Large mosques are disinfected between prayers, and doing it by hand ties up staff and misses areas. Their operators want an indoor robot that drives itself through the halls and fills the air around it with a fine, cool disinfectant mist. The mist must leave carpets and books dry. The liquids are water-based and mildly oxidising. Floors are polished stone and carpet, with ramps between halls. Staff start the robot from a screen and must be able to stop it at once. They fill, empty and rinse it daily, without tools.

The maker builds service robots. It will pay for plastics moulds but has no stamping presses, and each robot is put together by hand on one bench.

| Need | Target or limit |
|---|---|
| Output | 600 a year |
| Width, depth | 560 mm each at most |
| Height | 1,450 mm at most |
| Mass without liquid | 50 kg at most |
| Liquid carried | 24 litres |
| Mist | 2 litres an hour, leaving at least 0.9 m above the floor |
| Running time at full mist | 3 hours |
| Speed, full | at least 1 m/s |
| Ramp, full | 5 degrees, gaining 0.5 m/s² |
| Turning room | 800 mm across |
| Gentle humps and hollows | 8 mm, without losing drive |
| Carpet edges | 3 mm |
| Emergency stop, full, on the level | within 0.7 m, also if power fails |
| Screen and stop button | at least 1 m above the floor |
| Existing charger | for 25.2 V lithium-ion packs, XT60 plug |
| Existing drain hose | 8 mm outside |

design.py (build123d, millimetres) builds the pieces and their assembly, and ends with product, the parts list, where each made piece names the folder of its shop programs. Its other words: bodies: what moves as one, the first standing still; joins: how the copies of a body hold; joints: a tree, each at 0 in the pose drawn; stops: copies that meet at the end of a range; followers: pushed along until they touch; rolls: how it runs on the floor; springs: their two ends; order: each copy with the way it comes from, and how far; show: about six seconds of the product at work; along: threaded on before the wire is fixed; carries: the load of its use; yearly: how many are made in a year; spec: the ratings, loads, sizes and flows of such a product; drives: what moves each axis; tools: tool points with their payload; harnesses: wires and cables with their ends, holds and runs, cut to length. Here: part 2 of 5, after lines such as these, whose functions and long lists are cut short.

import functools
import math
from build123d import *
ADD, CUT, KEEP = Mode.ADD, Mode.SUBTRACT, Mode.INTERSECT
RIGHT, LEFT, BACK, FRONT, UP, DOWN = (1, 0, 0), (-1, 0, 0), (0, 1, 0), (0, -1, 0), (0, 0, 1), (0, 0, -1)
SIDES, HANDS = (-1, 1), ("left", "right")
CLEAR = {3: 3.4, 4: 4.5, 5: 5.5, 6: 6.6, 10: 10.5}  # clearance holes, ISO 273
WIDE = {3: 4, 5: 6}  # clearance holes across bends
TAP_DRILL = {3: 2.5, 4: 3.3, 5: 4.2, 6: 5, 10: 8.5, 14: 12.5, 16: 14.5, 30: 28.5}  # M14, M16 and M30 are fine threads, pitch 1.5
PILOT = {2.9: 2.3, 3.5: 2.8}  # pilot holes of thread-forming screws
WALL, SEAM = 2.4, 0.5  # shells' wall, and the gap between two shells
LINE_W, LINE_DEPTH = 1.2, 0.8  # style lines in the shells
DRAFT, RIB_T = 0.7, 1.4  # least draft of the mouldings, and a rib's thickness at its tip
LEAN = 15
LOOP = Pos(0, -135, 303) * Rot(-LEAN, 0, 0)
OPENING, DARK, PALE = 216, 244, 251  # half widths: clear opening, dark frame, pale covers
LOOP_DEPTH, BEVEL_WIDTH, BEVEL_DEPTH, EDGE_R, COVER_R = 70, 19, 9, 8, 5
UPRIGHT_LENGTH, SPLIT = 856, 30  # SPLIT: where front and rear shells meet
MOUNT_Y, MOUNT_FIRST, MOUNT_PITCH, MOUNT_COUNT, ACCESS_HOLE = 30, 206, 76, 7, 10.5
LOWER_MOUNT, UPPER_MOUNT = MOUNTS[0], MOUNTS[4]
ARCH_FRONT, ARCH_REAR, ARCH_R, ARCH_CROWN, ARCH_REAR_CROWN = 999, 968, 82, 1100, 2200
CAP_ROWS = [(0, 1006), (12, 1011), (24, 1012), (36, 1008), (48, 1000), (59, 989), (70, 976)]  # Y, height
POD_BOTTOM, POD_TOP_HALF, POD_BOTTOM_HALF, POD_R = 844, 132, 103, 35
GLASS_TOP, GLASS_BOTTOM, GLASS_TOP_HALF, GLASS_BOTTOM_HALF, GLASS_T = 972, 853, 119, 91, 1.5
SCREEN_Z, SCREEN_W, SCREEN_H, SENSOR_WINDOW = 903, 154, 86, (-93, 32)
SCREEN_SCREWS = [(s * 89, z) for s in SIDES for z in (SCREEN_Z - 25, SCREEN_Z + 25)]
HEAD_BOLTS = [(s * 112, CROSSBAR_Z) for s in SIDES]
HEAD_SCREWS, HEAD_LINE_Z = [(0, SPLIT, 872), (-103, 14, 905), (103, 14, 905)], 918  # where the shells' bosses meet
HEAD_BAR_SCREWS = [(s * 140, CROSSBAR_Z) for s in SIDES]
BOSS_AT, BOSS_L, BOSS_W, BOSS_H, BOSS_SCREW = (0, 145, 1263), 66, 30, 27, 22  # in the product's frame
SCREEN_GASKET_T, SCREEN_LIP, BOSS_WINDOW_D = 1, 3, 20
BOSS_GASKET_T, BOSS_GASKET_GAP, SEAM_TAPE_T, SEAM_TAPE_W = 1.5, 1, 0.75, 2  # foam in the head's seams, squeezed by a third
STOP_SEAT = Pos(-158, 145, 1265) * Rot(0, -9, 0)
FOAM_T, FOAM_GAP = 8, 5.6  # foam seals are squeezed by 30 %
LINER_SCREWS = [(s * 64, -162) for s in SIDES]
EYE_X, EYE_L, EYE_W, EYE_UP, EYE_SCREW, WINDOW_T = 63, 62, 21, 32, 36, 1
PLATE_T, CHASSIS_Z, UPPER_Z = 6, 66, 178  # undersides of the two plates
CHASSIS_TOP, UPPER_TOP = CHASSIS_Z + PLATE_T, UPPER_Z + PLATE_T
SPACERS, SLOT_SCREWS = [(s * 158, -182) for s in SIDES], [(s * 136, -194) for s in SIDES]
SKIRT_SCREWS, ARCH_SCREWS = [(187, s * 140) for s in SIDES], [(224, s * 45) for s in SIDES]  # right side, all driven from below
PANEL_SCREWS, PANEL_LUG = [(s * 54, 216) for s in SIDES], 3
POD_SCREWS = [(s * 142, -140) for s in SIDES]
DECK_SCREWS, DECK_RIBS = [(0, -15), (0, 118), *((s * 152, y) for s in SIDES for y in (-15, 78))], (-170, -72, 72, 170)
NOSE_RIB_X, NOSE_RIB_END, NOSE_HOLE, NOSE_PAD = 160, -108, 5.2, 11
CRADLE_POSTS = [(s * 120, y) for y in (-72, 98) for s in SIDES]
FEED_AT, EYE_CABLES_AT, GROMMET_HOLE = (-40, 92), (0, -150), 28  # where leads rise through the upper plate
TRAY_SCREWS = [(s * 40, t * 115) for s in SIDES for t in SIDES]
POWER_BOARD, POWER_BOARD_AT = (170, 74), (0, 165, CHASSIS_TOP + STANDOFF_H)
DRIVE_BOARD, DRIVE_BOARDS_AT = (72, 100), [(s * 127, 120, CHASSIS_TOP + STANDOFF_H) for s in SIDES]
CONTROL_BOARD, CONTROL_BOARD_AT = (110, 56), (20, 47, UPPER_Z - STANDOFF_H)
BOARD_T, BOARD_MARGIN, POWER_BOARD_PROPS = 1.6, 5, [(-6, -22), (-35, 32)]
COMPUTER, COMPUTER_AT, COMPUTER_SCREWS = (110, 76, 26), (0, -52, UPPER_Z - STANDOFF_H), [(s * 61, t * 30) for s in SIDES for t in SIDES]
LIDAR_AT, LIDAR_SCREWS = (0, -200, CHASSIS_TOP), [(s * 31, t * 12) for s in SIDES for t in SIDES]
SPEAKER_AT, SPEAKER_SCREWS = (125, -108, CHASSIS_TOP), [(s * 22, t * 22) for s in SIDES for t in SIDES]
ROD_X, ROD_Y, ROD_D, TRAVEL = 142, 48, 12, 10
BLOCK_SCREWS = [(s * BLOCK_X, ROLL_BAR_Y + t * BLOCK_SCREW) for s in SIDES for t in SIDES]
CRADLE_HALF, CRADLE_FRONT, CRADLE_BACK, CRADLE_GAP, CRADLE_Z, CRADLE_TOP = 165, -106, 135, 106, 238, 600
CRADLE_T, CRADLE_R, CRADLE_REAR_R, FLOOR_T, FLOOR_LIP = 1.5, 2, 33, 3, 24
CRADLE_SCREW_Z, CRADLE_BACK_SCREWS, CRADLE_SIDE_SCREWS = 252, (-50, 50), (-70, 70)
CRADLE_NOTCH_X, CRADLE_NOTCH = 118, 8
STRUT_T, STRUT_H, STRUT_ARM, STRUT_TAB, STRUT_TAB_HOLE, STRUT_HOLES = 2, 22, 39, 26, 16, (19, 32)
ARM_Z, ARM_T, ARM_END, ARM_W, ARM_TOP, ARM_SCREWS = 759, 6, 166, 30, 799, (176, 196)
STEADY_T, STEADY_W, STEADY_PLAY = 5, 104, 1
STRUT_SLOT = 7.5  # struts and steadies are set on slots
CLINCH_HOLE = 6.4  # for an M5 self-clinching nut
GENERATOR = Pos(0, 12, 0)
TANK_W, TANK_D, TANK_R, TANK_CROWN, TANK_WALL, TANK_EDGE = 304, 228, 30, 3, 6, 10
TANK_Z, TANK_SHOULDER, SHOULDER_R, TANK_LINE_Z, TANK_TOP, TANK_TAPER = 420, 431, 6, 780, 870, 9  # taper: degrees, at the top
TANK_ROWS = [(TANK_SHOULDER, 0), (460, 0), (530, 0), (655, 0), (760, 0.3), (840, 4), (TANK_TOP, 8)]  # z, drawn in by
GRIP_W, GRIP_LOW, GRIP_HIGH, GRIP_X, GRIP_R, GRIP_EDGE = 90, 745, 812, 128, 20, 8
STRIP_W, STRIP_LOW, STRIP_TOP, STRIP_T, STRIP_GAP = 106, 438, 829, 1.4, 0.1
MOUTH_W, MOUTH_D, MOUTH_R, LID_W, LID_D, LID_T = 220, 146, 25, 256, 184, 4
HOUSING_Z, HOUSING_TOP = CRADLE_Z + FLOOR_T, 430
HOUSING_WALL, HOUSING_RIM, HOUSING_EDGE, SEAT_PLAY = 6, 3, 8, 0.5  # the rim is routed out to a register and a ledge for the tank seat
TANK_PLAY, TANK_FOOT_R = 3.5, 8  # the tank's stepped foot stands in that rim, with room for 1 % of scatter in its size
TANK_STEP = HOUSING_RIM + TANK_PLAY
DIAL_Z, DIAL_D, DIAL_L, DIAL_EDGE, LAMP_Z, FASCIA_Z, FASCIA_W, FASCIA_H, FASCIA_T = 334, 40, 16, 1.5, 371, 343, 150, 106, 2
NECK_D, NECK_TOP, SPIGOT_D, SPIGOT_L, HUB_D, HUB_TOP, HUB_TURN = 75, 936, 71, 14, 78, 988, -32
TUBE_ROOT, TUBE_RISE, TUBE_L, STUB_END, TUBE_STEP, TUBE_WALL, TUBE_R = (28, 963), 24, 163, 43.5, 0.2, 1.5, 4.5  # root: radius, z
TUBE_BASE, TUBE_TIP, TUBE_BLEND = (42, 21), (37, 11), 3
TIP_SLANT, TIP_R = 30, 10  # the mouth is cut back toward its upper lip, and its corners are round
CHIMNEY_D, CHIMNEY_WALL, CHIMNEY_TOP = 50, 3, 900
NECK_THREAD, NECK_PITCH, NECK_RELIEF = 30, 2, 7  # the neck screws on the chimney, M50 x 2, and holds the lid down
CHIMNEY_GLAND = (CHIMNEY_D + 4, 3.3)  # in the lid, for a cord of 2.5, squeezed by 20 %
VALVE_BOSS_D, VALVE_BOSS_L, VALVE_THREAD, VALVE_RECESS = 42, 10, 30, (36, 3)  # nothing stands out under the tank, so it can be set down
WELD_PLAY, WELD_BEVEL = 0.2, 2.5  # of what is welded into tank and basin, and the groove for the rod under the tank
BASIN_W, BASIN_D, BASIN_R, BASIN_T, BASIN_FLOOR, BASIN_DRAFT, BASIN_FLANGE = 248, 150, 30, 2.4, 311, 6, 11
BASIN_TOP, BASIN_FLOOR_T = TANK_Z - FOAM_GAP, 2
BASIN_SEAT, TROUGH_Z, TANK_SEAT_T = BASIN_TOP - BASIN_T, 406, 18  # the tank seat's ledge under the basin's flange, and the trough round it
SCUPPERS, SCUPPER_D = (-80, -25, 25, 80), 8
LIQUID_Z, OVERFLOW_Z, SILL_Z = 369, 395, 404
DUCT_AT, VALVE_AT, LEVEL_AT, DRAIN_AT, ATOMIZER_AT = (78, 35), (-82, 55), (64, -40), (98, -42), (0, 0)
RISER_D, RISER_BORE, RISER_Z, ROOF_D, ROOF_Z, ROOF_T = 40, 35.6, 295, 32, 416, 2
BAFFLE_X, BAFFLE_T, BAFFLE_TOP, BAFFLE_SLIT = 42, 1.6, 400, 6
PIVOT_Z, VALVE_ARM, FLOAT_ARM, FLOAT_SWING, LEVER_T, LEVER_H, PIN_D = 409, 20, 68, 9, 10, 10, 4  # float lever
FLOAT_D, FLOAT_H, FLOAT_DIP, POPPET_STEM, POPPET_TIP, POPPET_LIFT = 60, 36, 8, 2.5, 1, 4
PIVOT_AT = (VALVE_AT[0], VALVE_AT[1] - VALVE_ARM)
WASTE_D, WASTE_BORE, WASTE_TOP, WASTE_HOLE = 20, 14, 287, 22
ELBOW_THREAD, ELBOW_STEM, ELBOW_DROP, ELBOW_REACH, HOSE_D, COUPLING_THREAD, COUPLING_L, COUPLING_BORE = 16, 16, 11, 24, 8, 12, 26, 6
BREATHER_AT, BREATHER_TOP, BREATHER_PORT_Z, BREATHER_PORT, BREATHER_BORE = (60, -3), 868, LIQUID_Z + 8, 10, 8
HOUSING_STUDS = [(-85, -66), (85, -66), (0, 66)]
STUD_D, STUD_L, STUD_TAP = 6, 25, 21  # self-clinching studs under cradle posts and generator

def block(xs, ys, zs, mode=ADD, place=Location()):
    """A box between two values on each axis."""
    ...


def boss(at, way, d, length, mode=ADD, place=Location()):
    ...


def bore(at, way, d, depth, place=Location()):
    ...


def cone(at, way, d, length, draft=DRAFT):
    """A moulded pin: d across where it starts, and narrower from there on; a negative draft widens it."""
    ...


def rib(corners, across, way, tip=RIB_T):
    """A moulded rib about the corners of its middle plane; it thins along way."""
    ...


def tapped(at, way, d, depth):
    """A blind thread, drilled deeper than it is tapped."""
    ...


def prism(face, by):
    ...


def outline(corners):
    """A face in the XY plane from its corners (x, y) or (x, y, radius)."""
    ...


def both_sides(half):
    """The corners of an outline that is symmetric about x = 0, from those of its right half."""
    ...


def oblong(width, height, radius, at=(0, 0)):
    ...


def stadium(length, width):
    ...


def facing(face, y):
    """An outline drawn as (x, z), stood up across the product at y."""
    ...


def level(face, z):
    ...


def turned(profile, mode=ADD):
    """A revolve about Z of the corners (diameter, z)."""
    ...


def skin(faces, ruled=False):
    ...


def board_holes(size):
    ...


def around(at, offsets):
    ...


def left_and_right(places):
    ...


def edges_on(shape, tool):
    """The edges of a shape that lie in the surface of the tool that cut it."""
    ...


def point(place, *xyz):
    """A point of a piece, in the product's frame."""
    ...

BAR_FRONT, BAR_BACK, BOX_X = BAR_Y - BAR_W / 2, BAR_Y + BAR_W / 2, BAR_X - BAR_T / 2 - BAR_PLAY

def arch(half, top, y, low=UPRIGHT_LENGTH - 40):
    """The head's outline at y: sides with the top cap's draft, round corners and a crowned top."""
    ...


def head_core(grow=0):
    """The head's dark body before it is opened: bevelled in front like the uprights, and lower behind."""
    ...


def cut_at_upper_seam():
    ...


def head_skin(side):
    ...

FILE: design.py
def glass_outline(grow=0):
    with BuildSketch() as sketch:
        with BuildLine():
            Polyline((-GLASS_TOP_HALF, GLASS_TOP - 7), (-GLASS_BOTTOM_HALF, GLASS_BOTTOM), (GLASS_BOTTOM_HALF, GLASS_BOTTOM), (GLASS_TOP_HALF, GLASS_TOP - 7))
            ThreePointArc((GLASS_TOP_HALF, GLASS_TOP - 7), (0, GLASS_TOP), (-GLASS_TOP_HALF, GLASS_TOP - 7))
        make_face()
        fillet(sketch.vertices().group_by(Axis.Y)[-1], 7)
        fillet(sketch.vertices().group_by(Axis.Y)[0], 25)
        if grow:
            offset(amount=grow)
    return sketch.face()


def screen_outline(grow):
    return oblong(SCREEN_W + 2 * grow, SCREEN_H + 2 * grow, grow)


SCREEN_FACE, SCREEN_SILL = GLASS_T - BEVEL_DEPTH, SCREEN_Z - SCREEN_H / 2 - SCREEN_LIP - 0.3
SCREEN_BACK = SCREEN_FACE + 10  # face of the screen's mounting ears


def make_head_front():
    face = -BEVEL_DEPTH
    with BuildPart() as shell:
        add(head_skin(-1))
        block((-260, 260), (-30, SPLIT - SEAM / 2), (800, 1020), KEEP)
        extrude(facing(glass_outline(2), face + 1), 4, BACK)
        for x, z in SCREEN_SCREWS:
            add(cone((x, SCREEN_BACK, z), FRONT, 6.2, 7, -DRAFT))
            bore((x, SCREEN_BACK, z), FRONT, PILOT[2.9], 6.5)
        for x, z in HEAD_BOLTS:  # bosses with heat-set inserts against the crossbar, cored down to the wall
            add(cone((x, BAR_FRONT, z), FRONT, 10, BAR_FRONT - face - 2, -DRAFT))
            bore((x, BAR_FRONT, z), FRONT, 5, 9)
            add(cone((x, BAR_FRONT - 9, z), FRONT, 5, BAR_FRONT - face - 14), mode=CUT)
        for x, y, z in HEAD_SCREWS:  # the middle boss stands on a rib behind the screen
            high = y - face - 3 if x else 14
            add(cone((x, y, z), FRONT, 7.2, high, -DRAFT))
            if not x:
                side = [(face + 2, POD_BOTTOM + 6), (face + 6, POD_BOTTOM + 2), (SPLIT - SEAM, POD_BOTTOM + 1), (SPLIT - SEAM, z - 2), (SPLIT - high, z - 2), (SPLIT - high, SCREEN_SILL), (face + 2, SCREEN_SILL)]
                add(rib([(0, *at) for at in side], RIGHT, BACK))
            add(cone((x, y, z), FRONT, PILOT[3.5] + 0.15, high - 2), mode=CUT)
        extrude(facing(screen_outline(SCREEN_LIP + 0.3).moved(Pos(0, SCREEN_Z)), face), 5, BACK, mode=CUT)
        extrude(facing(glass_outline(SEAM), face), GLASS_T + SCREEN_GASKET_T, BACK, mode=CUT)
    return shell.part


HEAD_WELLS = [*((*at, 3.9) for at in HEAD_SCREWS), *((x, BAR_BACK, z, NOSE_HOLE) for x, z in HEAD_BAR_SCREWS)]  # the floor of each screw well, and its hole


def make_head_back():
    with BuildPart() as shell:
        add(head_skin(1))
        extrude(arch(DARK - 0.05, ARCH_REAR - 0.05, LOOP_DEPTH), LOOP_DEPTH - SPLIT - SEAM / 2, both=True, mode=KEEP)
        block((-POD_TOP_HALF, POD_TOP_HALF), (LOOP_DEPTH - LINE_DEPTH, LOOP_DEPTH), (HEAD_LINE_Z, HEAD_LINE_Z + LINE_W), CUT)
        for x, y, z, d in HEAD_WELLS:
            add(cone((x, y, z), BACK, 11.6, LOOP_DEPTH - 1 - y, -DRAFT))
            add(cone((x, y + 3, z), BACK, 8.2, LOOP_DEPTH - y, -DRAFT), mode=CUT)
            bore((x, y, z), BACK, d, 3)
    return shell.part


def make_head_seal():
    """Foam tape on the front shell's rim, round the screen pod."""
    with BuildPart() as seal:
        add(head_skin(-1))
        block((-260, 260), (SPLIT - SEAM / 2, SPLIT - SEAM / 2 + SEAM_TAPE_T), (800, 1020), KEEP)
    return seal.part


def make_front_cap_seal():
    """Foam tape on the front shell, under the top cap's rim."""
    with BuildPart() as seal:
        add(head_core(SEAM_TAPE_T))
        block((-260, 260), (SEAM, SEAM + SEAM_TAPE_W), (UPRIGHT_LENGTH + SEAM, 1020), KEEP)
        add(head_core(), mode=CUT)
    return seal.part


def rear_rim(grow):
    return prism(arch(DARK + grow, ARCH_REAR + grow, LOOP_DEPTH), (0, -SPLIT, 0))


def make_rear_cap_seal():
    """Foam tape on the rear shell, under the top cap's rim."""
    with BuildPart() as seal:
        add(rear_rim(SEAM_TAPE_T - 0.05))
        block((-260, 260), (LOOP_DEPTH - WALL, LOOP_DEPTH - WALL + SEAM_TAPE_W), (UPRIGHT_LENGTH + SEAM, 1020), KEEP)
        add(rear_rim(-0.05), mode=CUT)
    return seal.part


BOSS = Pos(*BOSS_AT)


@functools.cache
def cap_body(wall=0):
    rows = zip(CAP_ROWS, [CAP_ROWS[0], *CAP_ROWS], [*CAP_ROWS[1:], CAP_ROWS[-1]])
    return skin([arch(PALE - wall, top - wall * math.hypot(1, (b[1] - a[1]) / (b[0] - a[0])), y, UPRIGHT_LENGTH - 20 - wall) for (y, top), a, b in rows])


CAP_POCKET, CAP_SEAT = LOOP.inverse() * BOSS, LOOP.inverse() * STOP_SEAT


def boss_pocket(wall=0):
    """The top boss stands upright in it, and its back leans with the cap's mould."""
    length, width, lean = BOSS_L + 2 * (SEAM + wall), BOSS_W + 2 * (SEAM + wall), 30 * math.tan(math.radians(LEAN + 1))
    return skin([level(oblong(length, width, width / 2 - 0.2), -wall), level(oblong(length + 1, width + lean, width / 2 - 0.2, (0, lean / 2)), 30 - wall)], True).moved(CAP_POCKET)


def stop_plinth(wall=0):
    """The stop button's seat, drawn down along the mould's pull."""
    top, low = (Face(Wire.make_circle(r - wall)).moved(CAP_SEAT * Pos(0, 0, -wall)) for r in (20, 20.4))
    return skin([top, low.moved(Pos(0, 0, -20))], True)


def cap_room(wall):
    """The room between the cap's two flanges."""
    return cap_body(wall) & rib([(x, LOOP_DEPTH / 2, z) for x, z in both_sides([(300, 830), (300, 1015)])], BACK, UP, LOOP_DEPTH - 2 * wall - 3.6)


def make_top_cap():
    with BuildPart() as cap:
        add(cap_body())
        for y in (0, LOOP_DEPTH):
            fillet([e for e in cap.edges() if abs(e.center().Y - y) < 0.01 and e.center().Z > UPRIGHT_LENGTH - 19], COVER_R)
        add(stop_plinth())
        add(cap_room(WALL), mode=CUT)
        add(head_core(SEAM) & Solid.make_box(600, 2 * SPLIT, 300, Plane(origin=(-300, -SPLIT, 800))), mode=CUT)
        add(rear_rim(SEAM - 0.05), mode=CUT)
        cut_at_upper_seam()
        add(boss_pocket(WALL) & cap_body(WALL / 2) & Solid.make_box(200, 60, 100, Plane(origin=(-100, 2.5, 950))))
        add(boss_pocket(), mode=CUT)
        for x, d in ((0, 15.4), (-BOSS_SCREW, 3.8), (BOSS_SCREW, 3.8)):
            bore(Vector(point(CAP_POCKET, x, 0, -WALL / 2)) - Vector(0, 0, 5), UP, d, 10)
        add(cone((0, 0, -3), UP, 49, 10, -20).moved(CAP_SEAT) & cap_body(WALL / 2) & Solid.make_box(100, 60, 100, Plane(origin=(-200, 2.5, 950))))
        add(stop_plinth(3), mode=CUT)
        add(cone((0, 0, 0), UP, 46, 10, -20).moved(CAP_SEAT), mode=CUT)
        bore(Vector(point(CAP_SEAT, 0, 0, -1.5)) - Vector(0, 0, 6), UP, 17, 12)
        for x, z in HEAD_BOLTS:  # lugs behind the crossbar
            extrude(facing(outline([(x - 8, z + 7), (x - 7.6, z - 6, 4), (x + 7.6, z - 6, 4), (x + 8, z + 7)]), BAR_BACK), 3, BACK)
            add(rib([(x + dx, BAR_BACK + 1.5, z + dz) for dx, dz in both_sides([(8, 7), (9, 60)])], BACK, DOWN, 3) & cap_body(WALL / 2))
            bore((x, BAR_BACK, z), BACK, CLEAR[4] + 0.3, 3)
    return cap.part


def make_top_boss():
    """Hood of the camera that reads the ceiling."""
    with BuildPart() as hood:
        extrude(level(stadium(BOSS_L, BOSS_W), BOSS_GASKET_GAP), BOSS_H - BOSS_GASKET_GAP, taper=DRAFT)
        fillet(hood.edges().group_by(Axis.Z)[-1], 4)
        extrude(stadium(BOSS_L - 6, BOSS_W - 6), BOSS_H - 3, taper=DRAFT, mode=CUT)
        bore((0, 0, 0), UP, 14.8, BOSS_H)
        bore((0, 0, BOSS_H), DOWN, BOSS_WINDOW_D + 0.8, WINDOW_T)
        for s in SIDES:
            add(cone((s * BOSS_SCREW, 0, 0), UP, 6, BOSS_H - 2, -DRAFT))
            add(cone((s * BOSS_SCREW, 0, 0), UP, PILOT[2.9] + 0.15, 18), mode=CUT)
            extrude(facing(oblong(24, 5, 2, (0, BOSS_H - 8)), s * BOSS_W / 2), 1.2, both=True, mode=CUT)
            bore((s * 17, -BOSS_W / 2, BOSS_H - 8), BACK, 4, 1.2)
    return hood.part


def make_boss_window():
    with BuildPart() as window:
        with BuildSketch():
            Circle(BOSS_WINDOW_D / 2)
        extrude(amount=WINDOW_T)
    return window.part


def make_boss_gasket():
    with BuildPart() as gasket:
        extrude(stadium(BOSS_L, BOSS_W), BOSS_GASKET_T)
        extrude(stadium(BOSS_L - 7, BOSS_W - 7), BOSS_GASKET_T, mode=CUT)
    return gasket.part


def make_screen_glass():
    """The black border, flush with the touch panel."""
    with BuildPart() as glass:
        extrude(glass_outline().moved(Pos(0, -SCREEN_Z)), GLASS_T, UP)
        extrude(screen_outline(0.3), GLASS_T, mode=CUT)
        extrude(oblong(9, 17, 4, SENSOR_WINDOW), GLASS_T, mode=CUT)
    return glass.part


def make_screen_gasket():
    """Closed-cell foam, adhesive on both faces. It lies under the whole border and bridges from the shell's ledge to the touch panel's lip, so that no slit leads in."""
    with BuildPart() as gasket:
        extrude(glass_outline().moved(Pos(0, -SCREEN_Z)), SCREEN_GASKET_T, UP)
        extrude(screen_outline(0.2), SCREEN_GASKET_T, mode=CUT)
    return gasket.part


# ---------------------------------------------------------------- cradle and struts

STRUT_Y, STRUT_Z = point(LOOP, 0, MOUNT_Y, LOWER_MOUNT)[1:]
ARM_Y, ARM_SCREW_Z = point(LOOP, 0, MOUNT_Y, UPPER_MOUNT)[1:]
CRADLE_STRUT_Y = STRUT_Y + STRUT_T
FLOOR_HALF, FLOOR_FRONT, FLOOR_BACK, FLOOR_TOP = CRADLE_HALF - CRADLE_T, CRADLE_FRONT + 5, CRADLE_BACK - CRADLE_T, CRADLE_Z + FLOOR_T
FLOOR_SIDE_END, FLOOR_BACK_HALF, FLOOR_RELIEF = 95, 122, 8


def cradle_notches():
    return [oblong(CRADLE_NOTCH, 2 * CRADLE_NOTCH, 2, (s * CRADLE_NOTCH_X, CRADLE_Z)) for s in SIDES]


def make_cradle():
    with BuildPart() as cradle:
        for t, mode in ((0, ADD), (CRADLE_T, CUT)):
            plan = both_sides([(CRADLE_HALF - t, CRADLE_FRONT + t, CRADLE_R + CRADLE_T - t), (CRADLE_HALF - t, CRADLE_BACK - t, CRADLE_REAR_R + CRADLE_T - t)])
            extrude(level(outline(plan), CRADLE_Z), CRADLE_TOP - CRADLE_Z, mode=mode)
        block((-CRADLE_GAP, CRADLE_GAP), (CRADLE_FRONT, 0), (CRADLE_Z, CRADLE_TOP), CUT)
        extrude([facing(notch, CRADLE_BACK) for notch in cradle_notches()], CRADLE_T, FRONT, mode=CUT)
        for x in CRADLE_BACK_SCREWS:
            bore((x, CRADLE_BACK, CRADLE_SCREW_Z), FRONT, WIDE[3], CRADLE_T)
        for y in CRADLE_SIDE_SCREWS:
            bore((-CRADLE_HALF, y, CRADLE_SCREW_Z), RIGHT, WIDE[3], 2 * CRADLE_HALF)
        bore((-CRADLE_HALF, CRADLE_STRUT_Y, STRUT_Z), RIGHT, WIDE[5], 2 * CRADLE_HALF)
    return cradle.part


def floor_windows():
    """Openings for air filter and waste pipe, for spills, and for the cable."""
    return [oblong(84, 125, 12, (72, 18.5)), oblong(110, 90, 12, (-45, 5)), stadium(40, 34).moved(Pos(*FEED_AT))]


def make_cradle_floor():
    def lip(edge):
        return outline([(edge - FLOOR_RELIEF, CRADLE_Z), (edge, CRADLE_Z, 2 * FLOOR_T), (edge, CRADLE_Z + FLOOR_LIP), (edge - FLOOR_T, CRADLE_Z + FLOOR_LIP), (edge - FLOOR_T, FLOOR_TOP, FLOOR_T), (edge - FLOOR_RELIEF, FLOOR_TOP)])

    with BuildPart() as floor:
        extrude(facing(lip(FLOOR_HALF), FLOOR_FRONT), FLOOR_SIDE_END - FLOOR_FRONT, BACK)
        mirror(about=Plane.YZ)
        extrude(lip(FLOOR_BACK).moved(Location(Plane.YZ)), FLOOR_BACK_HALF, both=True)
        plan = both_sides([(FLOOR_HALF - FLOOR_RELIEF, FLOOR_FRONT), (FLOOR_HALF - FLOOR_RELIEF, FLOOR_SIDE_END), (FLOOR_BACK_HALF, FLOOR_BACK - FLOOR_RELIEF)])
        extrude(level(outline(plan), CRADLE_Z), FLOOR_T)
        extrude([level(w, CRADLE_Z) for w in floor_windows()], FLOOR_T, UP, mode=CUT)
        for x, y in CRADLE_POSTS:
            bore((x, y, CRADLE_Z), UP, CLEAR[6], FLOOR_T)
        for x, y in HOUSING_STUDS:
            bore((x, y, CRADLE_Z), UP, STUD_D, FLOOR_T, GENERATOR)
        for x in CRADLE_BACK_SCREWS:
            bore((x, FLOOR_BACK, CRADLE_SCREW_Z), FRONT, 3, FLOOR_T)
        for y in CRADLE_SIDE_SCREWS:
            bore((-FLOOR_HALF, y, CRADLE_SCREW_Z), RIGHT, 3, 2 * FLOOR_HALF)
    return floor.part


def strut_slot(x):
    return stadium(STRUT_SLOT, CLEAR[4]).moved(Pos(x, 0))


def make_strut_angle():
    """Half of a lower strut: the tab lies on x = 0, the arm on y = 0."""
    with BuildPart() as angle:
        extrude(outline([(0, 0, 2 * STRUT_T), (STRUT_ARM, 0), (STRUT_ARM, STRUT_T), (STRUT_T, STRUT_T, STRUT_T), (STRUT_T, STRUT_TAB), (0, STRUT_TAB)]), STRUT_H / 2, both=True)
        for x in STRUT_HOLES:
            extrude(facing(strut_slot(x), 0), STRUT_T, BACK, mode=CUT)
        bore((0, STRUT_TAB_HOLE, 0), RIGHT, CLINCH_HOLE, STRUT_T)
    return angle.part


def make_upper_strut():
    """Its origin lies on the upright's inner face, under the arm."""
    with BuildPart() as strut:
        reach, high = OPENING - ARM_END, ARM_TOP - ARM_Z
        extrude(facing(outline([(0, 0), (reach, 0), (reach, ARM_T), (ARM_T, ARM_T), (ARM_T, high), (0, high)]), 0), ARM_W / 2, both=True)
        bore((0, 0, ARM_SCREW_Z - ARM_Z), RIGHT, 5, ARM_T)
        for x in ARM_SCREWS:
            bore((OPENING - x, 0, 0), UP, 4, ARM_T)
    return strut.part


def make_tank_steady():
    """Lies on the upper strut. The tank's side strip passes it with play, and its slanted corners lead the tank in."""
    tip, half = OPENING - TANK_W / 2 - STRIP_T - STRIP_GAP - STEADY_PLAY, ARM_W / 2
    with BuildPart() as steady:
        side = [(ARM_T + 2, half, 2), (tip - 22, half, 10), (tip - 10, STEADY_W / 2, 4), (tip - 3, STEADY_W / 2, 2), (tip, STEADY_W / 2 - 12, 20)]
        extrude(outline([*side, *((x, -y, r) for x, y, r in reversed(side))]), STEADY_T)
        extrude([strut_slot(OPENING - x) for x in ARM_SCREWS], STEADY_T, UP, mode=CUT)
    return steady.part


# ---------------------------------------------------------------- mist generator

def generator_plan(z, grow=0):
    """Flat sides, a crowned front and back, and round corners."""
    x, y = TANK_W / 2 + grow, TANK_D / 2 + grow
    with BuildSketch() as sketch:
        with BuildLine():
            for s in SIDES:
                ThreePointArc((s * x, s * (y - TANK_CROWN)), (0, s * y), (-s * x, s * (y - TANK_CROWN)))
                Line((s * x, TANK_CROWN - y), (s * x, y - TANK_CROWN))
        make_face()
        fillet(sketch.vertices(), max(TANK_R + grow, 6))
    return level(sketch.face(), z)


@functools.cache
def tank_loft(grow=0):
    rows = [(TANK_SHOULDER - grow, 0), *TANK_ROWS[1:-1], (TANK_TOP + grow, TANK_ROWS[-1][1] + grow * math.tan(math.radians(TANK_TAPER)))]
    return skin([generator_plan(z, grow - drawn_in) for z, drawn_in in rows])


def grip_pocket(grow=0):
    """The right handle pocket, with its draft."""
    def ring(x, less):
        return oblong(GRIP_W + 2 * (grow - less), GRIP_HIGH - GRIP_LOW + 2 * (grow - less), GRIP_R + grow - less, (0, (GRIP_LOW + GRIP_HIGH) / 2)).moved(Location(Plane.YZ.offset(x)))

    pocket = skin([ring(GRIP_X - grow, 1.5), ring(TANK_W / 2 + 6, 0)], True)
    return pocket.fillet(7 + grow, pocket.edges().group_by(Axis.X)[0])


@functools.cache
def tank_body(wall=0):
    with BuildPart() as body:
        add(tank_loft(-wall))
        fillet(body.edges().group_by(Axis.Z)[-1], TANK_EDGE - wall)
        for pocket in (grip_pocket(wall), grip_pocket(wall).mirror(Plane.YZ)):
            add(pocket, mode=CUT)
            fillet([e for e in edges_on(body.part, pocket) if tank_loft(-wall).shell().distance_to(e.center()) < 0.01], GRIP_EDGE - wall)
        if not wall:
            fillet(body.edges().group_by(Axis.Z)[0], SHOULDER_R)
            for s in SIDES:  # the fine line across front and back
                add(prism(level(oblong(TANK_W + 10, TANK_D / 2, 0, (0, s * (TANK_D / 4 + STRIP_W / 2))), TANK_LINE_Z), (0, 0, LINE_W)) - tank_loft(-SEAM), mode=CUT)
        extrude(generator_plan(TANK_Z + wall, -TANK_STEP - wall), TANK_SHOULDER - TANK_Z, UP)  # stepped foot
        if wall:
            fillet(body.faces().filter_by(Plane.XY).sort_by(Axis.Z)[1].inner_wires()[0].edges(), wall)
        fillet(body.edges().group_by(Axis.Z)[0], TANK_FOOT_R - wall)
    return body.part


TANK_HOLES = [((0, 0), CHIMNEY_D + WELD_PLAY), (VALVE_AT, VALVE_BOSS_D + WELD_PLAY), (BREATHER_AT, WASTE_D + WELD_PLAY)]


def make_tank():
    with BuildPart() as tank:
        add(tank_body())
        add(tank_body(TANK_WALL), mode=CUT)
        extrude(level(mouth(0), TANK_TOP), -TANK_WALL - 1, mode=CUT)
        for at, d in TANK_HOLES:
            bore((*at, TANK_Z), UP, d, TANK_WALL + 1)
            add(cone((*at, TANK_Z), UP, d + 2 * WELD_BEVEL, WELD_BEVEL, 45), mode=CUT)
    return tank.part


def strip_outline():
    return outline(both_sides([(STRIP_W / 2, STRIP_LOW, 4), (STRIP_W / 2, STRIP_TOP, 36)]))


def make_side_strip():
    """The dark strip down the tank's side; its cup lines the handle pocket and takes the hand's load."""
    with BuildPart() as strip:
        add(prism(strip_outline().moved(Location(Plane.YZ.offset(GRIP_X))), (40, 0, 0)))
        add(tank_loft(STRIP_GAP + STRIP_T), mode=KEEP)
        add(tank_loft(STRIP_GAP) - grip_pocket(-STRIP_GAP), mode=CUT)
        add(grip_pocket(-STRIP_GAP - STRIP_T).moved(Pos(0.01, 0, 0)), mode=CUT)
    return strip.part


CHIMNEY_L, CHIMNEY_BORE = CHIMNEY_TOP - TANK_Z, CHIMNEY_D - 2 * CHIMNEY_WALL


def make_chimney():
    with BuildPart() as pipe:
        turned([(CHIMNEY_BORE, 0), (CHIMNEY_D, 0), (CHIMNEY_D, CHIMNEY_L - 1.5), (CHIMNEY_D - 3, CHIMNEY_L), (CHIMNEY_BORE, CHIMNEY_L)])
    return pipe.part


VALVE_BOSS_INSIDE = [(VALVE_RECESS[0], 0), VALVE_RECESS, (VALVE_THREAD, VALVE_RECESS[1]), (VALVE_THREAD, VALVE_BOSS_L)]


def make_valve_boss():
    """Welded flush into the tank's floor; the tank valve screws in from below."""
    with BuildPart() as valve_boss:
        turned([(VALVE_BOSS_D, VALVE_BOSS_L), (VALVE_BOSS_D, 0), *VALVE_BOSS_INSIDE])
    return valve_boss.part


FILLER_AT, FILLER_D, FILLER_RECESS, FILLER_LEAD, CAP_RING_Z = (-72, 32), 52, (61, 1), 1.5, -5
RING_GROOVE, RING_GLAND, CAP_GLAND = 3.15, 2, 2.2  # for a cord of 2.5, squeezed by 20 % in the hub and by 12 % in the lid
LID_RIM, LID_R, LID_EDGE = 8, 22, 2
LID_RIBS, LID_RIB_Y = (-72, -36, 0, 36, 84), 36  # against the tank's vacuum
LID_CORD, LID_GROOVE, LID_GLAND, LID_LEAD = 3.5, 4.4, 2.8, 1  # squeezed by 20 %
BREATHER_POCKET = (WASTE_D + 6, 1)  # across, and its roof: the breather pipe ends in the lid, above any liquid
FILLER_MOUTH = FILLER_D + 2 * FILLER_LEAD * math.tan(math.radians(30))


def mouth(inward):
    return oblong(MOUTH_W - 2 * inward, MOUTH_D - 2 * inward, MOUTH_R - inward)


def make_lid():
    collars = [((0, 0), CHIMNEY_D + 1, LID_T), (FILLER_AT, FILLER_D, LID_T), (BREATHER_AT, *BREATHER_POCKET)]  # place, bore, and its top
    side = [(MOUTH_W / 2, -LID_RIM + 0.5), (MOUTH_W / 2, 1)]
    ribs = [*(rib([(x, *at) for at in both_sides(side)], RIGHT, DOWN, 2) for x in LID_RIBS), *(rib([(x, s * LID_RIB_Y, z) for x, z in both_sides(side)], BACK, DOWN, 2) for s in SIDES)]
    with BuildPart() as lid:
        extrude(oblong(LID_W, LID_D, LID_R), LID_T)
        fillet(lid.edges().group_by(Axis.Z)[-1], LID_EDGE)
        extrude(mouth(LID_GLAND), -LID_GROOVE)  # rim with the seal's groove
        extrude(level(mouth(SEAM), -LID_GROOVE), LID_GROOVE - LID_RIM)
        chamfer(lid.edges().group_by(Axis.Z)[0], LID_LEAD)
        hollow = skin([level(mouth(LID_GLAND + WALL), -LID_RIM), mouth(LID_GLAND + WALL + 0.2)], True)
        add(hollow - ribs - [cone((*at, 0), DOWN, d + 6, LID_RIM) for at, d, _ in collars], mode=CUT)
        add([cone((*at, -LID_RIM), UP, d + 0.1, LID_RIM + top) for at, d, top in collars], mode=CUT)
        bore((0, 0, LID_T), DOWN, *CHIMNEY_GLAND)
        recess, seat = FILLER_RECESS[0], LID_T - FILLER_RECESS[1]
        bore((*FILLER_AT, seat), UP, recess, LID_T)
        add(cone((*FILLER_AT, seat), DOWN, FILLER_MOUTH, 2 * FILLER_LEAD, 30), mode=CUT)  # lead-in for the O-ring
    return lid.part


CAP_PLUG, CAP_ROOT, CAP_L, CAP_TOP = FILLER_D - 0.4, FILLER_D - 2 * CAP_GLAND, 14, 1.5

CAP_OUTSIDE = [(CAP_PLUG - 2, -CAP_L), (CAP_PLUG, 1 - CAP_L), (CAP_PLUG, 0), (FILLER_RECESS[0] - 1, 0), (FILLER_RECESS[0] - 1, CAP_TOP)]
WELL_D, WELL_FLOOR, HANDLE_T = 43, -12, 3


def make_filler_cap():
    """Finger and thumb reach into its well, and twist it out by the fin."""
    low, high = CAP_RING_Z - RING_GROOVE / 2, CAP_RING_Z + RING_GROOVE / 2
    fin = rib([(x, 0, z) for x, z in both_sides([(WELL_D, WELL_FLOOR), (WELL_D, CAP_TOP)])], BACK, UP, HANDLE_T)
    with BuildPart() as cap:
        turned([(0, -CAP_L), *CAP_OUTSIDE, (0, CAP_TOP)])
        turned([(CAP_ROOT, low), (FILLER_D, low), (FILLER_D, high), (CAP_ROOT, high)], CUT)
        add(cone((0, 0, CAP_TOP), DOWN, WELL_D, CAP_TOP - WELL_FLOOR) - fin, mode=CUT)
    return cap.part


NECK_L = NECK_TOP - TANK_TOP - LID_T
NECK_BORE = CHIMNEY_D - NECK_PITCH
NECK_INSIDE = [(CHIMNEY_D + 0.8, 0), (CHIMNEY_D + 0.6, NECK_RELIEF - 0.3), (CHIMNEY_D, NECK_RELIEF), (CHIMNEY_D, NECK_THREAD), (NECK_BORE, NECK_THREAD)]
RING_Z, HUB_SEAT = NECK_L + 7, SPIGOT_D + 0.6
RING_ROOT = HUB_SEAT - 2 * RING_GLAND
NECK_FUNNEL = [(RING_ROOT - 4, NECK_L + SPIGOT_L), (RING_ROOT - 4.4, NECK_L), (NECK_BORE + 1, NECK_L - 10)]  # leads drops back into the chimney
NECK_HOLLOW = [(NECK_D - 4.2, 0), (NECK_D - 5.6, NECK_L - 3), (NECK_D - 9, NECK_L - 3), (CHIMNEY_D + 8.2, NECK_L - 9), (CHIMNEY_D + 7, 0)]


def make_neck():
    top, low, high = NECK_L + SPIGOT_L, RING_Z - RING_GROOVE / 2, RING_Z + RING_GROOVE / 2
    with BuildPart() as neck:
        turned([(NECK_D, 0), (NECK_D, NECK_L), (SPIGOT_D, NECK_L), (SPIGOT_D, low), (RING_ROOT, low), (RING_ROOT, high), (SPIGOT_D, high), (SPIGOT_D, top - 1), (SPIGOT_D - 2, top),
                *NECK_FUNNEL, *reversed(NECK_INSIDE)])
        turned(NECK_HOLLOW, CUT)
    return neck.part


TUBES = [Rot(0, 0, 90 * k) * Pos(TUBE_ROOT[0], 0, TUBE_ROOT[1] - NECK_TOP) * Rot(0, 90 - TUBE_RISE, 0) for k in range(4)]  # on the hub, Z along each tube


def tube_section(z, grow=0):
    wide, high = (base + (tip - base) * z / TUBE_L for base, tip in zip(TUBE_BASE, TUBE_TIP))
    return level(oblong(high + 2 * grow, wide + 2 * grow, TUBE_R + grow), z)


def tube_body(z0, z1, grow=0):
    return skin([tube_section(z0, grow), tube_section(z1, grow)], True)


HUB_H, HUB_EDGE = HUB_TOP - NECK_TOP, 3
MITRE = Plane(TUBES[0].inverse() * Location(Plane.YZ.offset(STUB_END)))  # the upright seam between stub and tube, in the tube's frame
HUB_INSIDE = [(HUB_SEAT + 1.4, 0), (HUB_SEAT + 0.12, 2), (HUB_SEAT - 1, HUB_H - 5), (HUB_SEAT - 5, HUB_H - 3)]


def hub_port():
    """The way from the hub into its first stub. A level slide draws it, so its floor is level and its sides widen outward."""
    mouth = tube_body(0, 40, -TUBE_WALL).split(MITRE, Keep.BOTTOM).moved(TUBES[0]).faces().sort_by(Axis.X)[-1].bounding_box()
    (_, wide, high), low, run = mouth.size, mouth.min.Z, STUB_END - TUBE_ROOT[0]
    rings = ((TUBE_ROOT[0], wide - 1, low + 0.3, high - run * math.tan(math.radians(TUBE_RISE))), (STUB_END, wide, low, high))
    return skin([oblong(w, h, TUBE_R - TUBE_WALL, (0, z + h / 2)).moved(Location(Plane.YZ.offset(x))) for x, w, z, h in rings], True)


def make_outlet_hub():
    """A cup with four stubs that blend into its wall."""
    with BuildPart() as hub:
        add(cone((0, 0, 0), UP, HUB_D, HUB_H))
        fillet(hub.edges().group_by(Axis.Z)[-1], HUB_EDGE)
        for tube in TUBES:
            cup, stub = hub.part, tube_body(-8, 40, TUBE_STEP).split(MITRE, Keep.BOTTOM).moved(tube)
            add(stub)
            fillet([e for e in edges_on(hub.part, stub) if cup.shell().distance_to(e.center()) < 0.01], TUBE_BLEND)
        turned([(0, 0), *HUB_INSIDE, (0, HUB_INSIDE[-1][1])], CUT)
        with PolarLocations(0, len(TUBES)):
            add(hub_port(), mode=CUT)
    return hub.part


def tube_reach():
    """All that lies short of the tube's slanted and rounded mouth."""
    plan = outline(both_sides([(TUBE_TIP[0] / 2 + 30, -200), (TUBE_TIP[0] / 2 + 0.3, 0, TIP_R)])).moved(Location(Plane.YZ))
    way = Vector(1, 0, math.tan(math.radians(TIP_SLANT))) * 20
    return prism(plan, way * 2).moved(Pos(Vector(0, 0, TUBE_L) - way))


def make_outlet_tube():
    """Its taper is the mould's draft; its root is welded to a stub of the hub on a hot plate."""
    with BuildPart() as tube:
        add(tube_body(0, TUBE_L + 5))
        add(tube_reach(), mode=KEEP)
        add(tube_body(0, TUBE_L + 5, -TUBE_WALL), mode=CUT)
        split(bisect_by=MITRE)
    return tube.part


HOUSING_FLOOR = HOUSING_Z + HOUSING_WALL
FRAME_TOP = HOUSING_FLOOR + WALL
FAN_SCREWS = [(DUCT_AT[0] + s * 25, DUCT_AT[1] + t * 25) for s in SIDES for t in SIDES]  # 60 mm fan
FAN_H, FILTER_D, FILTER_T = 25, 56, 10
FAN_Z = FRAME_TOP + FILTER_T
MIST_BOARD_AT, MIST_BOARD, CONVERTER_AT, CONVERTER_SCREW = (-15, -46, FRAME_TOP + 7), (110, 60), (-92, 26, FRAME_TOP + 7), 43
GLAND_AT = (FEED_AT[0], FEED_AT[1] - GENERATOR.position.Y)
FACET = Pos(0, 0.8 - TANK_D / 2, DIAL_Z) * Rot(90, 0, 0)  # the flat in the crown behind the dial panel, Z outward


def basin_outline(grow):
    return oblong(BASIN_W + 2 * grow, BASIN_D + 2 * grow, BASIN_R + grow)


def fascia_outline(grow=0):
    return oblong(FASCIA_W + 2 * grow, FASCIA_H + 2 * grow, 9 + grow, (0, FASCIA_Z - DIAL_Z))


def housing_body(wall=0, top=HOUSING_TOP):
    with BuildPart() as body:
        extrude(generator_plan(HOUSING_Z + wall, -wall), top - HOUSING_Z, UP)
        fillet(body.edges().group_by(Axis.Z)[0], HOUSING_EDGE - wall)
        add(prism(level(fascia_outline(SEAM + wall / 2), -wall), (0, 0, 10)).moved(FACET), mode=CUT)
    return body.part


# For gland, waste pipe, air filter, studs and the screw heads of the cradle's floor; and for potentiometer, its peg and the lamp
HOUSING_HOLES = [(GLAND_AT, 16.2), (DRAIN_AT, WASTE_HOLE), (DUCT_AT, FILTER_D + 4), *((at, 8) for at in HOUSING_STUDS), *((point(GENERATOR.inverse(), *at)[:2], 13) for at in CRADLE_POSTS)]
LAMP_AT, POT_HOLE, POT_BUSH = (0, LAMP_Z - DIAL_Z), 7.4, HOUSING_WALL + 5
FASCIA_HOLES, FACET_HOLES = {POT_HOLE: [(0, 0)], 5.2: [LAMP_AT]}, {POT_HOLE: (0, 0), 3: (-8, 0), 6.5: LAMP_AT}


def make_generator_housing():
    """What runs down the tank lands in the tank seat's trough, and leaves by scuppers at the back."""
    with BuildPart() as housing:
        add(housing_body())
        add(housing_body(HOUSING_WALL), mode=CUT)
        extrude(generator_plan(TANK_Z - TANK_SEAT_T, -HOUSING_RIM), HOUSING_TOP - HOUSING_Z, UP, mode=CUT)
        for x in SCUPPERS:
            bore((x, 0, TROUGH_Z + SCUPPER_D / 2), BACK, SCUPPER_D, TANK_D)
        for d, at in FACET_HOLES.items():
            bore((*at, 0), DOWN, d, HOUSING_WALL, FACET)
        for at, d in HOUSING_HOLES:
            bore((*at, HOUSING_Z), UP, d, HOUSING_WALL)
    return housing.part


def make_tank_seat():
    """Lies on the housing's ledge and is welded in all round, so that nothing runs down to the electrics. The tank stands on its land, and the basin hangs in its rebate."""
    land, rebate, floor, wall = 2 - TANK_STEP - TANK_FOOT_R, BASIN_FLANGE + SEAM, BASIN_SEAT - TANK_Z, 4.2
    plinth = lambda less: skin([generator_plan(-TANK_SEAT_T, land + 0.3 - less), generator_plan(-less, land - less)], True)
    pocket = lambda grow: skin([level(basin_outline(rebate + grow), floor - grow), basin_outline(rebate + grow + 0.2)], True)
    with BuildPart() as seat:
        extrude(generator_plan(-TANK_SEAT_T, -HOUSING_RIM - SEAT_PLAY), TANK_SEAT_T + TROUGH_Z - TANK_Z, UP)
        add(plinth(0))
        add(plinth(wall) - pocket(wall), mode=CUT)
        add(pocket(0), mode=CUT)
        extrude(basin_outline(BASIN_T + 1), TANK_SEAT_T, DOWN, mode=CUT)
    return seat.part


def make_generator_frame():
    """Clamps the housing's floor to the cradle, and carries air filter, fan, board and converter."""
    pillars = [(x, y, FAN_Z, 3.5) for x, y in FAN_SCREWS] + [(x, y, MIST_BOARD_AT[2], 2.9) for x, y in around(MIST_BOARD_AT, board_holes(MIST_BOARD))]
    pillars += [(CONVERTER_AT[0], CONVERTER_AT[1] + s * CONVERTER_SCREW, CONVERTER_AT[2], 3.5) for s in SIDES]
    with BuildPart() as frame:
        extrude(level(oblong(222, 154, 14, (7, 0)), HOUSING_FLOOR), WALL)
        add(cone((*DUCT_AT, FRAME_TOP), UP, FILTER_D + 2 * WALL, FILTER_T))
        add(cone((*DUCT_AT, HOUSING_FLOOR), UP, FILTER_D, FILTER_T), mode=CUT)
        for x, y, z, d in pillars:
            add(cone((x, y, z), DOWN, 2 * d + 0.2, z - FRAME_TOP, -DRAFT))
            bore((x, y, z), DOWN, PILOT[d], z - HOUSING_FLOOR)
        with BuildSketch(Plane.XY.offset(FAN_Z)):  # air slots, which also guard the fan
            for k in range(-3, 4):
                with Locations((DUCT_AT[0], DUCT_AT[1] + 7 * k)):
                    SlotOverall(round(2 * math.sqrt(26 ** 2 - (7 * k) ** 2)) - 2, 4.5)
        extrude(amount=-WALL, mode=CUT)
        for at, d in ((GLAND_AT, 36), (DRAIN_AT, WASTE_HOLE + 2), *((at, CLEAR[6]) for at in HOUSING_STUDS)):
            bore((*at, HOUSING_FLOOR), UP, d, WALL)
    return frame.part


DIAL_SWEEP, TICK_COUNT, TICK_IN, TICK_OUT = 270, 19, 27, 31
TICKS = [90 + (360 - DIAL_SWEEP) / 2 + k * DIAL_SWEEP / (TICK_COUNT - 1) for k in range(TICK_COUNT)]


def make_dial_panel():
    """About the dial's axis. The potentiometer's nut clamps it, and the lamp keeps it square."""
    with BuildPart() as panel:
        extrude(fascia_outline(), FASCIA_T)
        holes(FASCIA_HOLES)
        for angle in TICKS:
            block((TICK_IN, TICK_OUT), (-0.15, 0.15), (FASCIA_T - 0.3, FASCIA_T), CUT, Rot(0, 0, angle))
        revolve(facing(oblong(0.3, 0.6, 0, (TICK_IN, FASCIA_T)), 0).moved(Rot(0, 0, TICKS[0])), Axis.Z, DIAL_SWEEP, mode=CUT)
    return panel.part


DIAL_SHAFT, DIAL_BORE, DIAL_SCREW_Z, DIAL_RECESS = 6, 11, 6, (14, 2.5)  # the recess covers the potentiometer's nut


def make_dial():
    with BuildPart() as dial:
        turned([(0, DIAL_BORE), (DIAL_SHAFT, DIAL_BORE), (DIAL_SHAFT, 0), (DIAL_D, 0), (DIAL_D, DIAL_L - DIAL_EDGE), (DIAL_D - 2 * DIAL_EDGE, DIAL_L), (0, DIAL_L)])
        bore((0, 0, 0), UP, *DIAL_RECESS)
        bore((0, 0, DIAL_SCREW_Z), FRONT, 4, DIAL_D / 2)
    return dial.part


def basin_bowl(grow=0):
    """The basin's inside, from its flange down."""
    bowl = skin([level(basin_outline(grow - BASIN_DRAFT), BASIN_FLOOR - grow), level(basin_outline(grow), BASIN_TOP)], True)
    return bowl.fillet(8 + grow, bowl.edges().group_by(Axis.Z)[0])


SPOUT_BORE, SPOUT_SOCKET, POST_D, POST_PILOT = 9, 15, 20, 14
PLUG_THREAD, PLUG_PITCH, PLUG_L, PLUG_LAND, SOCKET_Z, SPOUT_THREAD_Z, SPOUT_CORE_Z = 14, 1.5, 15, 7, -7, -14, -17
PLUG_D, PLUG_GROOVE, PLUG_ROOT, SPOUT_RING_Z = SPOUT_SOCKET - 0.2, 2, 12.5, -29  # cord 1.5, squeezed by 17 %
PIPE_SOCKET = [(SPOUT_SOCKET + 2.4, 0), (SPOUT_SOCKET, 2.1), (SPOUT_SOCKET, 18), (WASTE_BORE, 18)]  # from the pipe's end
SPOUT_AT = Pos(*DRAIN_AT, BASIN_FLOOR - BASIN_FLOOR_T)
SPOUT = [(12, -37), (PLUG_D, -33), (PLUG_D, -20), (19.4, -20), (20, BASIN_FLOOR_T)]
SPOUT_INSIDE = [(SPOUT_SOCKET + 1.2, BASIN_FLOOR_T), (SPOUT_SOCKET, BASIN_FLOOR_T - 1.5), (SPOUT_SOCKET, SOCKET_Z), (PLUG_THREAD, SOCKET_Z), (PLUG_THREAD, SPOUT_THREAD_Z),
                (TAP_DRILL[PLUG_THREAD], SPOUT_THREAD_Z), (TAP_DRILL[PLUG_THREAD], SPOUT_CORE_Z), (SPOUT_BORE + 0.3, SPOUT_CORE_Z - 1), (SPOUT_BORE - 0.2, SPOUT[0][1])]
BASIN_HOLES = [*((at, POST_PILOT + WELD_PLAY) for at in (PIVOT_AT, BREATHER_AT)), (DRAIN_AT, SPOUT_SOCKET + 2), (LEVEL_AT, 8.5), (ATOMIZER_AT, 12.5)]


def plug_groove(z):
    low, high = z - PLUG_GROOVE / 2, z + PLUG_GROOVE / 2
    turned([(PLUG_ROOT, low), (SPOUT_SOCKET, low), (SPOUT_SOCKET, high), (PLUG_ROOT, high)], CUT)


def drain_spout():
    """The standpipe screws into it, and its tail seals in the waste pipe."""
    with BuildPart() as spout:
        turned([*SPOUT, *SPOUT_INSIDE])
        plug_groove(SPOUT_RING_Z)
    return spout.part.moved(SPOUT_AT)


def riser_bore(grow=0):
    return cone((*DUCT_AT, RISER_Z), UP, RISER_BORE + grow, SILL_Z - RISER_Z)


def make_basin():
    """Two slit baffles part it into rooms for float, atomizer and overflow. About 16 m3 of air an hour come up the riser and leave under its roof."""
    under, slit = BASIN_FLOOR - BASIN_FLOOR_T, BAFFLE_SLIT / 2
    with BuildPart() as basin:
        extrude(level(basin_outline(BASIN_FLANGE), BASIN_SEAT), BASIN_T)
        add(basin_bowl(BASIN_T))
        add(basin_bowl(), mode=CUT)
        split(bisect_by=Plane.XY.offset(under))
        baffle = [(slit, under), (BASIN_D, under), (BASIN_D, BAFFLE_TOP), (slit + 1.2, BAFFLE_TOP)]
        add([rib([(s * BAFFLE_X, t * y, z) for y, z in baffle], RIGHT, UP, BAFFLE_T) & basin_bowl(1) for s in SIDES for t in SIDES])
        add([cone((*DUCT_AT, under), UP, RISER_D, SILL_Z - under), cone((*DUCT_AT, under), DOWN, RISER_D, under - RISER_Z)])
        add(riser_bore(), mode=CUT)
        leg = rib([(ROOF_D / 2 + dx, 0, z) for dx, z in ((0.6, SILL_Z), (2.7, SILL_Z), (2.4, ROOF_Z + ROOF_T), (-4, ROOF_Z + ROOF_T))], BACK, UP, WALL)
        with Locations(DUCT_AT), PolarLocations(0, 4, 45):
            add(leg)
        boss((*DUCT_AT, ROOF_Z), UP, ROOF_D, ROOF_T)
        for at, d in BASIN_HOLES:
            bore((*at, BASIN_FLOOR), DOWN, d, BASIN_T)
        add(drain_spout())
    return basin.part


STANDPIPE_D, STANDPIPE_H, STANDPIPE_FLOOR, PLUG_RING_Z = 18, OVERFLOW_Z - BASIN_FLOOR, 4, -4
STANDPIPE_PLUG = [(PLUG_THREAD - 2, -PLUG_L), (PLUG_THREAD, 1 - PLUG_L), (PLUG_THREAD, -PLUG_LAND), (PLUG_D, -PLUG_LAND), (PLUG_D, 0)]


def make_standpipe():
    """The basin's plug and overflow. Unscrewed by hand, it drains the basin through the rear panel's coupling."""
    with BuildPart() as pipe:
        turned([(SPOUT_BORE, STANDPIPE_PLUG[0][1]), *STANDPIPE_PLUG, (STANDPIPE_D, 0), (STANDPIPE_D, STANDPIPE_H), (SPOUT_BORE, STANDPIPE_H)])
        plug_groove(PLUG_RING_Z)
        bore((0, 0, STANDPIPE_FLOOR), UP, WASTE_BORE, STANDPIPE_H)
    return pipe.part


WASTE_L, WASTE_TAP, BREATHER_L = WASTE_TOP - CHASSIS_TOP, ELBOW_STEM - PLATE_T + 3, BREATHER_TOP - TANK_Z


def make_waste_pipe():
    """Leads past all electrics; the drain elbow screws into it from below and clamps it to the chassis plate."""
    with BuildPart() as pipe:
        turned([(WASTE_BORE, 0), (WASTE_D, 0), (WASTE_D, WASTE_L), *((d, WASTE_L - z) for d, z in PIPE_SOCKET)])
        tapped((0, 0, 0), UP, ELBOW_THREAD, WASTE_TAP)
    return pipe.part


def make_breather_pipe():
    """Welded flush into the tank's floor, on a mandrel that keeps its socket round; it plugs on the breather post as the tank is set down."""
    with BuildPart() as pipe:
        turned([(WASTE_BORE, BREATHER_L), (WASTE_D, BREATHER_L), (WASTE_D, 0), *PIPE_SOCKET])
    return pipe.part


def make_tank_gasket():
    """Soft EPDM foam, 3.5 kPa as squeezed: the empty tank's weight takes it down to the tank seat."""
    with BuildPart() as gasket:
        extrude(basin_outline(BASIN_FLANGE - 1), FOAM_T)
        extrude(basin_outline(2), FOAM_T, mode=CUT)
    return gasket.part


DUCT_THROAT = RISER_Z - FAN_Z - FAN_H - 2
DUCT_INSIDE = [(56.2, 0), (56, 1.5), (RISER_D + 1.1, DUCT_THROAT), (RISER_D + 0.8, DUCT_THROAT + 9)]


def make_air_duct():
    """A dry funnel on the fan; the air riser slips into it."""
    top = DUCT_THROAT + 12
    with BuildPart() as duct:
        with BuildSketch():
            RectangleRounded(60, 60, 5)
        extrude(amount=3)
        turned([(0, 3), (59.4, 3), (RISER_D + 6, DUCT_THROAT + 1), (RISER_D + 5.6, top), (0, top)])
        turned([(0, 0), *DUCT_INSIDE, (RISER_D + 3.6, top), (0, top)], CUT)
        with GridLocations(50, 50, 2, 2):
            Hole(2)
    return duct.part


# Out of the liquid, float and lever lift the poppet with 1.3 N. Its spring and a full tank's head both shut it, with 0.4 + 0.3 N.
FLOAT_TOP, LEVER_END_H, LEVER_HOLE, FINGER_H = LIQUID_Z - FLOAT_DIP + FLOAT_H - PIVOT_Z, 8, PIN_D + 0.2, TANK_Z + POPPET_TIP - PIVOT_Z
POPPET_OPEN = (FINGER_H + (VALVE_ARM + POPPET_STEM / 2) * math.sin(math.radians(FLOAT_SWING))) / math.cos(math.radians(FLOAT_SWING)) - FINGER_H


def make_float_lever():
    """About its pin, with X toward the valve and Y up: as the float sinks, the finger lifts the tank's poppet."""
    half, end, knee, top = LEVER_H / 2, -FLOAT_ARM - 7, 10 - FLOAT_ARM, FLOAT_TOP + LEVER_END_H
    with BuildPart() as lever:
        extrude(outline([(VALVE_ARM + 6, -half, 3), (VALVE_ARM + 6, FINGER_H, 1), (VALVE_ARM - 5, FINGER_H, 1), (VALVE_ARM - 5, half, 4), (-14, half, 10), (knee, top, 10),
                         (end, top, 2), (end, FLOAT_TOP), (knee, FLOAT_TOP, 10), (-14, -half, 10)]), LEVER_T)
        Hole(LEVER_HOLE / 2)
        bore((-FLOAT_ARM, top, LEVER_T / 2), FRONT, CLEAR[4], LEVER_END_H)
    return lever.part


PIVOT_H, FORK_W, PIN_HOLE = PIVOT_Z - BASIN_FLOOR, LEVER_T + 0.6, PIN_D - 0.1
LEVER_POST_L = PIVOT_H + 7
FORK_FLOOR = PIVOT_H - (LEVER_H / 2 + POST_D / 2 * math.sin(math.radians(FLOAT_SWING))) / math.cos(math.radians(FLOAT_SWING))
LEVER_POST_FOOT = [(POST_PILOT - 1, -BASIN_FLOOR_T - 3), (POST_PILOT, -BASIN_FLOOR_T - 2.5), (POST_PILOT, 0)]


def make_lever_post():
    """Spin-welded into the basin's floor; the floor of its fork stops the lever both ways."""
    with BuildPart() as post:
        turned([(0, LEVER_POST_FOOT[0][1]), *LEVER_POST_FOOT, (POST_D, 0), (POST_D, LEVER_POST_L), (0, LEVER_POST_L)])
        block((-FORK_W / 2, FORK_W / 2), (-POST_D, POST_D), (FORK_FLOOR, LEVER_POST_L), CUT)
        bore((-POST_D / 2, 0, PIVOT_H), RIGHT, PIN_HOLE, POST_D)
    return post.part


BREATHER_POST_L, BREATHER_RING_Z, BREATHER_PORT_H = TANK_Z + 11 - BASIN_FLOOR, TANK_Z + 5.5 - BASIN_FLOOR, BREATHER_PORT_Z - BASIN_FLOOR
BREATHER_PLUG = [(10, BREATHER_POST_L), (PLUG_D, BREATHER_POST_L - 3), (PLUG_D, BREATHER_POST_L - 15)]
BREATHER_DEPTH = BREATHER_POST_L - BREATHER_PORT_H


def make_breather_post():
    """Spin-welded into the basin's floor; its port is the tank's only way for air."""
    with BuildPart() as post:
        turned([(0, LEVER_POST_FOOT[0][1]), *LEVER_POST_FOOT, (POST_D, 0), (POST_D, BREATHER_PLUG[-1][1]), *reversed(BREATHER_PLUG), (0, BREATHER_POST_L)])
        plug_groove(BREATHER_RING_Z)
        bore((0, 0, BREATHER_POST_L), DOWN, BREATHER_BORE, BREATHER_DEPTH)
        bore((0, -POST_D / 2, BREATHER_PORT_H), BACK, BREATHER_PORT, POST_D)
    return post.part


def make_air_filter():
    """Cut larger than its hollow; it is changed from under the cradle."""
    with BuildPart() as pad:
        with BuildSketch():
            Circle(FILTER_D / 2 + 1)
        extrude(amount=FILTER_T)
    return pad.part


# ---------------------------------------------------------------- chassis

LOWER_STANDOFFS = [*around(POWER_BOARD_AT, board_holes(POWER_BOARD) + POWER_BOARD_PROPS), *(p for at in DRIVE_BOARDS_AT for p in around(at, board_holes(DRIVE_BOARD)))]
CONTROL_STANDOFFS, COMPUTER_STANDOFFS = around(CONTROL_BOARD_AT, board_holes(CONTROL_BOARD)), around(COMPUTER_AT, COMPUTER_SCREWS)
RODS = [(s * ROD_X, t * ROD_Y) for s in SIDES for t in SIDES]
CHASSIS_TAPS = {3: [*LOWER_STANDOFFS, *LINER_SCREWS, *around(LIDAR_AT, LIDAR_SCREWS), *around(SPEAKER_AT, SPEAKER_SCREWS)],
                4: [*TRAY_SCREWS, *SLOT_SCREWS, *PANEL_SCREWS, *BLOCK_SCREWS, *left_and_right(SKIRT_SCREWS)]}
UPPER_TAPS = {3: [*CONTROL_STANDOFFS, *COMPUTER_STANDOFFS], 4: [*DECK_SCREWS, *POD_SCREWS]}


def holes(table):
    """Through holes from a table of diameter: places."""
    for d, places in table.items():
        with Locations(*places):
            Hole(d / 2)
